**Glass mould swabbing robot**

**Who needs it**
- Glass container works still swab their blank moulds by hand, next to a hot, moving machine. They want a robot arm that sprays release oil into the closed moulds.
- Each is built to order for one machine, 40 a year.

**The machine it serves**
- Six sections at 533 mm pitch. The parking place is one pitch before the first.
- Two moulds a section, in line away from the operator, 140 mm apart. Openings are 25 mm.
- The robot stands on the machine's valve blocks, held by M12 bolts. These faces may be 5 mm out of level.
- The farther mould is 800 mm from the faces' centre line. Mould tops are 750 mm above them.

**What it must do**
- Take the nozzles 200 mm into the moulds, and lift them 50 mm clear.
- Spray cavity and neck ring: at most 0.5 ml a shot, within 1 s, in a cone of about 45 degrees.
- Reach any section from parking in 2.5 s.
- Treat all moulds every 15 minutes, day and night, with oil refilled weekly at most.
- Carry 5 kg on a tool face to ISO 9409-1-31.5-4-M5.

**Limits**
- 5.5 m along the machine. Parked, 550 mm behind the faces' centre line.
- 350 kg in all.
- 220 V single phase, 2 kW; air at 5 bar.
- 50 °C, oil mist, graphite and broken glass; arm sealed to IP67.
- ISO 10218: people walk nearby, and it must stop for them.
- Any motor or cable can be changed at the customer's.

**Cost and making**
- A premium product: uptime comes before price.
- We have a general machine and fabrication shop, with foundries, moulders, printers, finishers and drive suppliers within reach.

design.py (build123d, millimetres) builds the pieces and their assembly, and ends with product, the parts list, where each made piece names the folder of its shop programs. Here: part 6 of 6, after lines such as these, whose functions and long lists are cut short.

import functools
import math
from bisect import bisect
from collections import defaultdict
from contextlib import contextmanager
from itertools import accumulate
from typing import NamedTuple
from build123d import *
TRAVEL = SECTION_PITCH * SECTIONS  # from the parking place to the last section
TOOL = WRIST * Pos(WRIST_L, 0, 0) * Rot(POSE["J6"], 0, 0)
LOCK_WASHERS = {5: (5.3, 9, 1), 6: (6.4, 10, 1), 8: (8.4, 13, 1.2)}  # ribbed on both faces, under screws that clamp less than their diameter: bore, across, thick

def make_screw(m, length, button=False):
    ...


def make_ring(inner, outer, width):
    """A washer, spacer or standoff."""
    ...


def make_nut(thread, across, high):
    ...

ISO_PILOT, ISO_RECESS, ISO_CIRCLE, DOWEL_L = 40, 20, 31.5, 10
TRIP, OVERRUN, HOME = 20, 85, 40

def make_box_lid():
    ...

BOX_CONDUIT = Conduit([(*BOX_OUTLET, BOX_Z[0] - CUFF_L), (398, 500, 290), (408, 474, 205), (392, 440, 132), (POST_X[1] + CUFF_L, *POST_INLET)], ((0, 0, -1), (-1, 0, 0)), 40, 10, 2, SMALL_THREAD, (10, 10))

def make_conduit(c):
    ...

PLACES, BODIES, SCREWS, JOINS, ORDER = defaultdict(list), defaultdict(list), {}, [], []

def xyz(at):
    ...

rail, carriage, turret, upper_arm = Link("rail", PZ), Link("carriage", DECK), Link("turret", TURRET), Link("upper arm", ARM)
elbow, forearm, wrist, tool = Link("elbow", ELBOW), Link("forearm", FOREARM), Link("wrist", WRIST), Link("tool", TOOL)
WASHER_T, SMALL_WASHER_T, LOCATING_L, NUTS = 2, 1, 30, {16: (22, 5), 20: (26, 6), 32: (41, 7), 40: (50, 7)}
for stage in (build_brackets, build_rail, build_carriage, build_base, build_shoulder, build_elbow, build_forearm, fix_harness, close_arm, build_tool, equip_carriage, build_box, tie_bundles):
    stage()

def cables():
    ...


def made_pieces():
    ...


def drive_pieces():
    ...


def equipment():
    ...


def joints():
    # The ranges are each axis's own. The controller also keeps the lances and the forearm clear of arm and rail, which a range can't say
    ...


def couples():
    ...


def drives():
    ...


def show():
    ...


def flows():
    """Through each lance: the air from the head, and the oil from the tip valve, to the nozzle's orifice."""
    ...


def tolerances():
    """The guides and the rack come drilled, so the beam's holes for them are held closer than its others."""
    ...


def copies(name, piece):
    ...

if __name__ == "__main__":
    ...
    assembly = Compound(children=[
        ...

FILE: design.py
        *copies("Box conduit", make_conduit(BOX_CONDUIT)),  # Box conduit
        *copies("Lock nut M32", make_nut(32, *NUTS[32])),  # Lock nut M32
        *copies("Box lid", make_box_lid()),  # Box lid
        *copies("Lock washer M5", make_ring(*LOCK_WASHERS[5])),  # Lock washer M5
        *copies("Lock washer M6", make_ring(*LOCK_WASHERS[6])),  # Lock washer M6
        *copies("Lock washer M8", make_ring(*LOCK_WASHERS[8])),  # Lock washer M8
        *copies("Cap screw M3x6", make_screw(3, 6)),  # Cap screw M3x6
        *copies("Cap screw M3x8", make_screw(3, 8)),  # Cap screw M3x8
        *copies("Cap screw M3x10", make_screw(3, 10)),  # Cap screw M3x10
        *copies("Cap screw M3x12", make_screw(3, 12)),  # Cap screw M3x12
        *copies("Cap screw M3x14", make_screw(3, 14)),  # Cap screw M3x14
        *copies("Cap screw M3x20", make_screw(3, 20)),  # Cap screw M3x20
        *copies("Cap screw M4x8", make_screw(4, 8)),  # Cap screw M4x8
        *copies("Cap screw M4x10", make_screw(4, 10)),  # Cap screw M4x10
        *copies("Cap screw M4x12", make_screw(4, 12)),  # Cap screw M4x12
        *copies("Cap screw M4x14", make_screw(4, 14)),  # Cap screw M4x14
        *copies("Cap screw M4x16", make_screw(4, 16)),  # Cap screw M4x16
        *copies("Cap screw M4x20", make_screw(4, 20)),  # Cap screw M4x20
        *copies("Cap screw M4x40", make_screw(4, 40)),  # Cap screw M4x40
        *copies("Cap screw M5x8", make_screw(5, 8)),  # Cap screw M5x8
        *copies("Cap screw M5x10", make_screw(5, 10)),  # Cap screw M5x10
        *copies("Cap screw M5x12", make_screw(5, 12)),  # Cap screw M5x12
        *copies("Cap screw M5x14", make_screw(5, 14)),  # Cap screw M5x14
        *copies("Cap screw M5x16", make_screw(5, 16)),  # Cap screw M5x16
        *copies("Cap screw M5x20", make_screw(5, 20)),  # Cap screw M5x20
        *copies("Cap screw M5x25", make_screw(5, 25)),  # Cap screw M5x25
        *copies("Cap screw M6x10", make_screw(6, 10)),  # Cap screw M6x10
        *copies("Cap screw M6x14", make_screw(6, 14)),  # Cap screw M6x14
        *copies("Cap screw M6x16", make_screw(6, 16)),  # Cap screw M6x16
        *copies("Cap screw M6x20", make_screw(6, 20)),  # Cap screw M6x20
        *copies("Cap screw M6x25", make_screw(6, 25)),  # Cap screw M6x25
        *copies("Cap screw M8x20", make_screw(8, 20)),  # Cap screw M8x20
        *copies("Cap screw M8x30", make_screw(8, 30)),  # Cap screw M8x30
        *copies("Cap screw M10x25", make_screw(10, 25)),  # Cap screw M10x25
        *copies("Button screw M3x8", make_screw(3, 8, button=True)),  # Button screw M3x8
        *copies("Button screw M4x10", make_screw(4, 10, button=True)),  # Button screw M4x10
        *copies("Button screw M5x8", make_screw(5, 8, button=True)),  # Button screw M5x8
        *copies("Button screw M5x12", make_screw(5, 12, button=True)),  # Button screw M5x12
        *copies("Button screw M6x8", make_screw(6, 8, button=True)),  # Button screw M6x8
        *copies("Button screw M6x16", make_screw(6, 16, button=True)),  # Button screw M6x16
    ])

    product = {
        "name": "Glass mould swabbing robot",
        "yearly": 40,
        "pieces": made_pieces() | drive_pieces() | equipment(),
        "bodies": dict(BODIES),
        "joins": JOINS,
        "joints": joints(),
        "stops": [{"joint": "Travel", "at": at, "between": ["Carriage plate-1", f"Buffer-{k}"]} for k, at in ((1, -OVERRUN), (2, TRAVEL + OVERRUN))],
        "couples": couples(),
        "drives": drives(),
        "tools": [{"on": "Tool flange-1", "at": xyz(TOOL), "payload_kg": 5}],
        # The cabinet stands apart and takes 220 V, 2 kW behind a 16 A breaker; each drive limits its own current. All that it sends comes through the feed box and the cable chain:
        # - 200 V three-phase from its seven servo drives: 15 A peak to Travel, 8 A each to J1 and J2, 5 A to J3, 3 A each to J4 and J5, 2 A to J6 (rated: a third of that).
        #   Each motor's black lead (six thin-wall cores of 0.5 mm2; Travel 1 mm2) also carries its frame's earth, and its brake: 24 V, 0.4 A at most, from the drive's brake output.
        #   The arm is sealed: its motors lose their heat through their flanges into the castings, and rest on their brakes between rounds.
        # - Earth, 2.5 mm2, to a screw of its own on the rail, on the carriage and on the arm's base.
        # - 5 V, 1 A for the encoders, each on a green lead to its drive's serial input. The battery board in the base backs the arm's six with 3.6 V through a 0.25 A fuse;
        #   the travel encoder is backed through its own lead by a cell in its drive. If that is lost, the carriage creeps to the home switch (24 V, 20 mA, by the black lead to a plain input).
        #   The arm's leads end in the base's two unlike sockets (power: 36 cores; encoders); a 15 and a 10 mm cable run from there through the silver sleeve to the chain.
        #   Those of J4, J5 and J6 part at six in-line connectors under the cable cover, so that every lead is drawn in and out with its ends on.
        # - 24 V, 2 A through the heavy plug to the fuse on the driver board in the junction box. The board switches five lamps (40 mA each), and feeds the scanner (170 mA) and its zone inputs.
        # - A second 24 V, from behind the stop contactors, through the same plug and a 315 mA fuse each to the dosing block's two valves (210 mA each), which the board switches.
        # - The scanner's two outputs go back by the red lead in the box conduit, and the limit switch's two (24 V, 40 mA) by the yellow one. In series with the cabinet's stop buttons
        #   they drop the contactors, which sets all brakes, takes the supply from the valves, and opens the cabinet's dump valve on the air.
        #   A key switch in the cabinet bridges the limit switch while the pendant's enabling button is held, to jog the carriage off a cam; another releases the travel brake with the drives off.
        # - Air from the cabinet's regulators and dump valve by the two blue hoses: 5 bar at most to the tank and to the dosing block, whose hoses bring 4 to the nozzles.
        #   Oil from the tank through the filter to the block's two pumps, and from them through the thin tubes to the tip valves.
        "cables": cables(),
        "tolerances": tolerances(),
        "order": ORDER,
        "show": show(),
        "stands": False,
        # The machine's own M12 bolts hold the brackets.
        "mounted": [f"Rail bracket-{k + 1}" for k in range(len(PLACES["Rail bracket"]))],
        "spec": {"grams": 260000, "volts": 220, "watts": 2000, "mates": [["Tool flange-1", f"PCD {ISO_CIRCLE}"]],
                 "flows": flows()}}
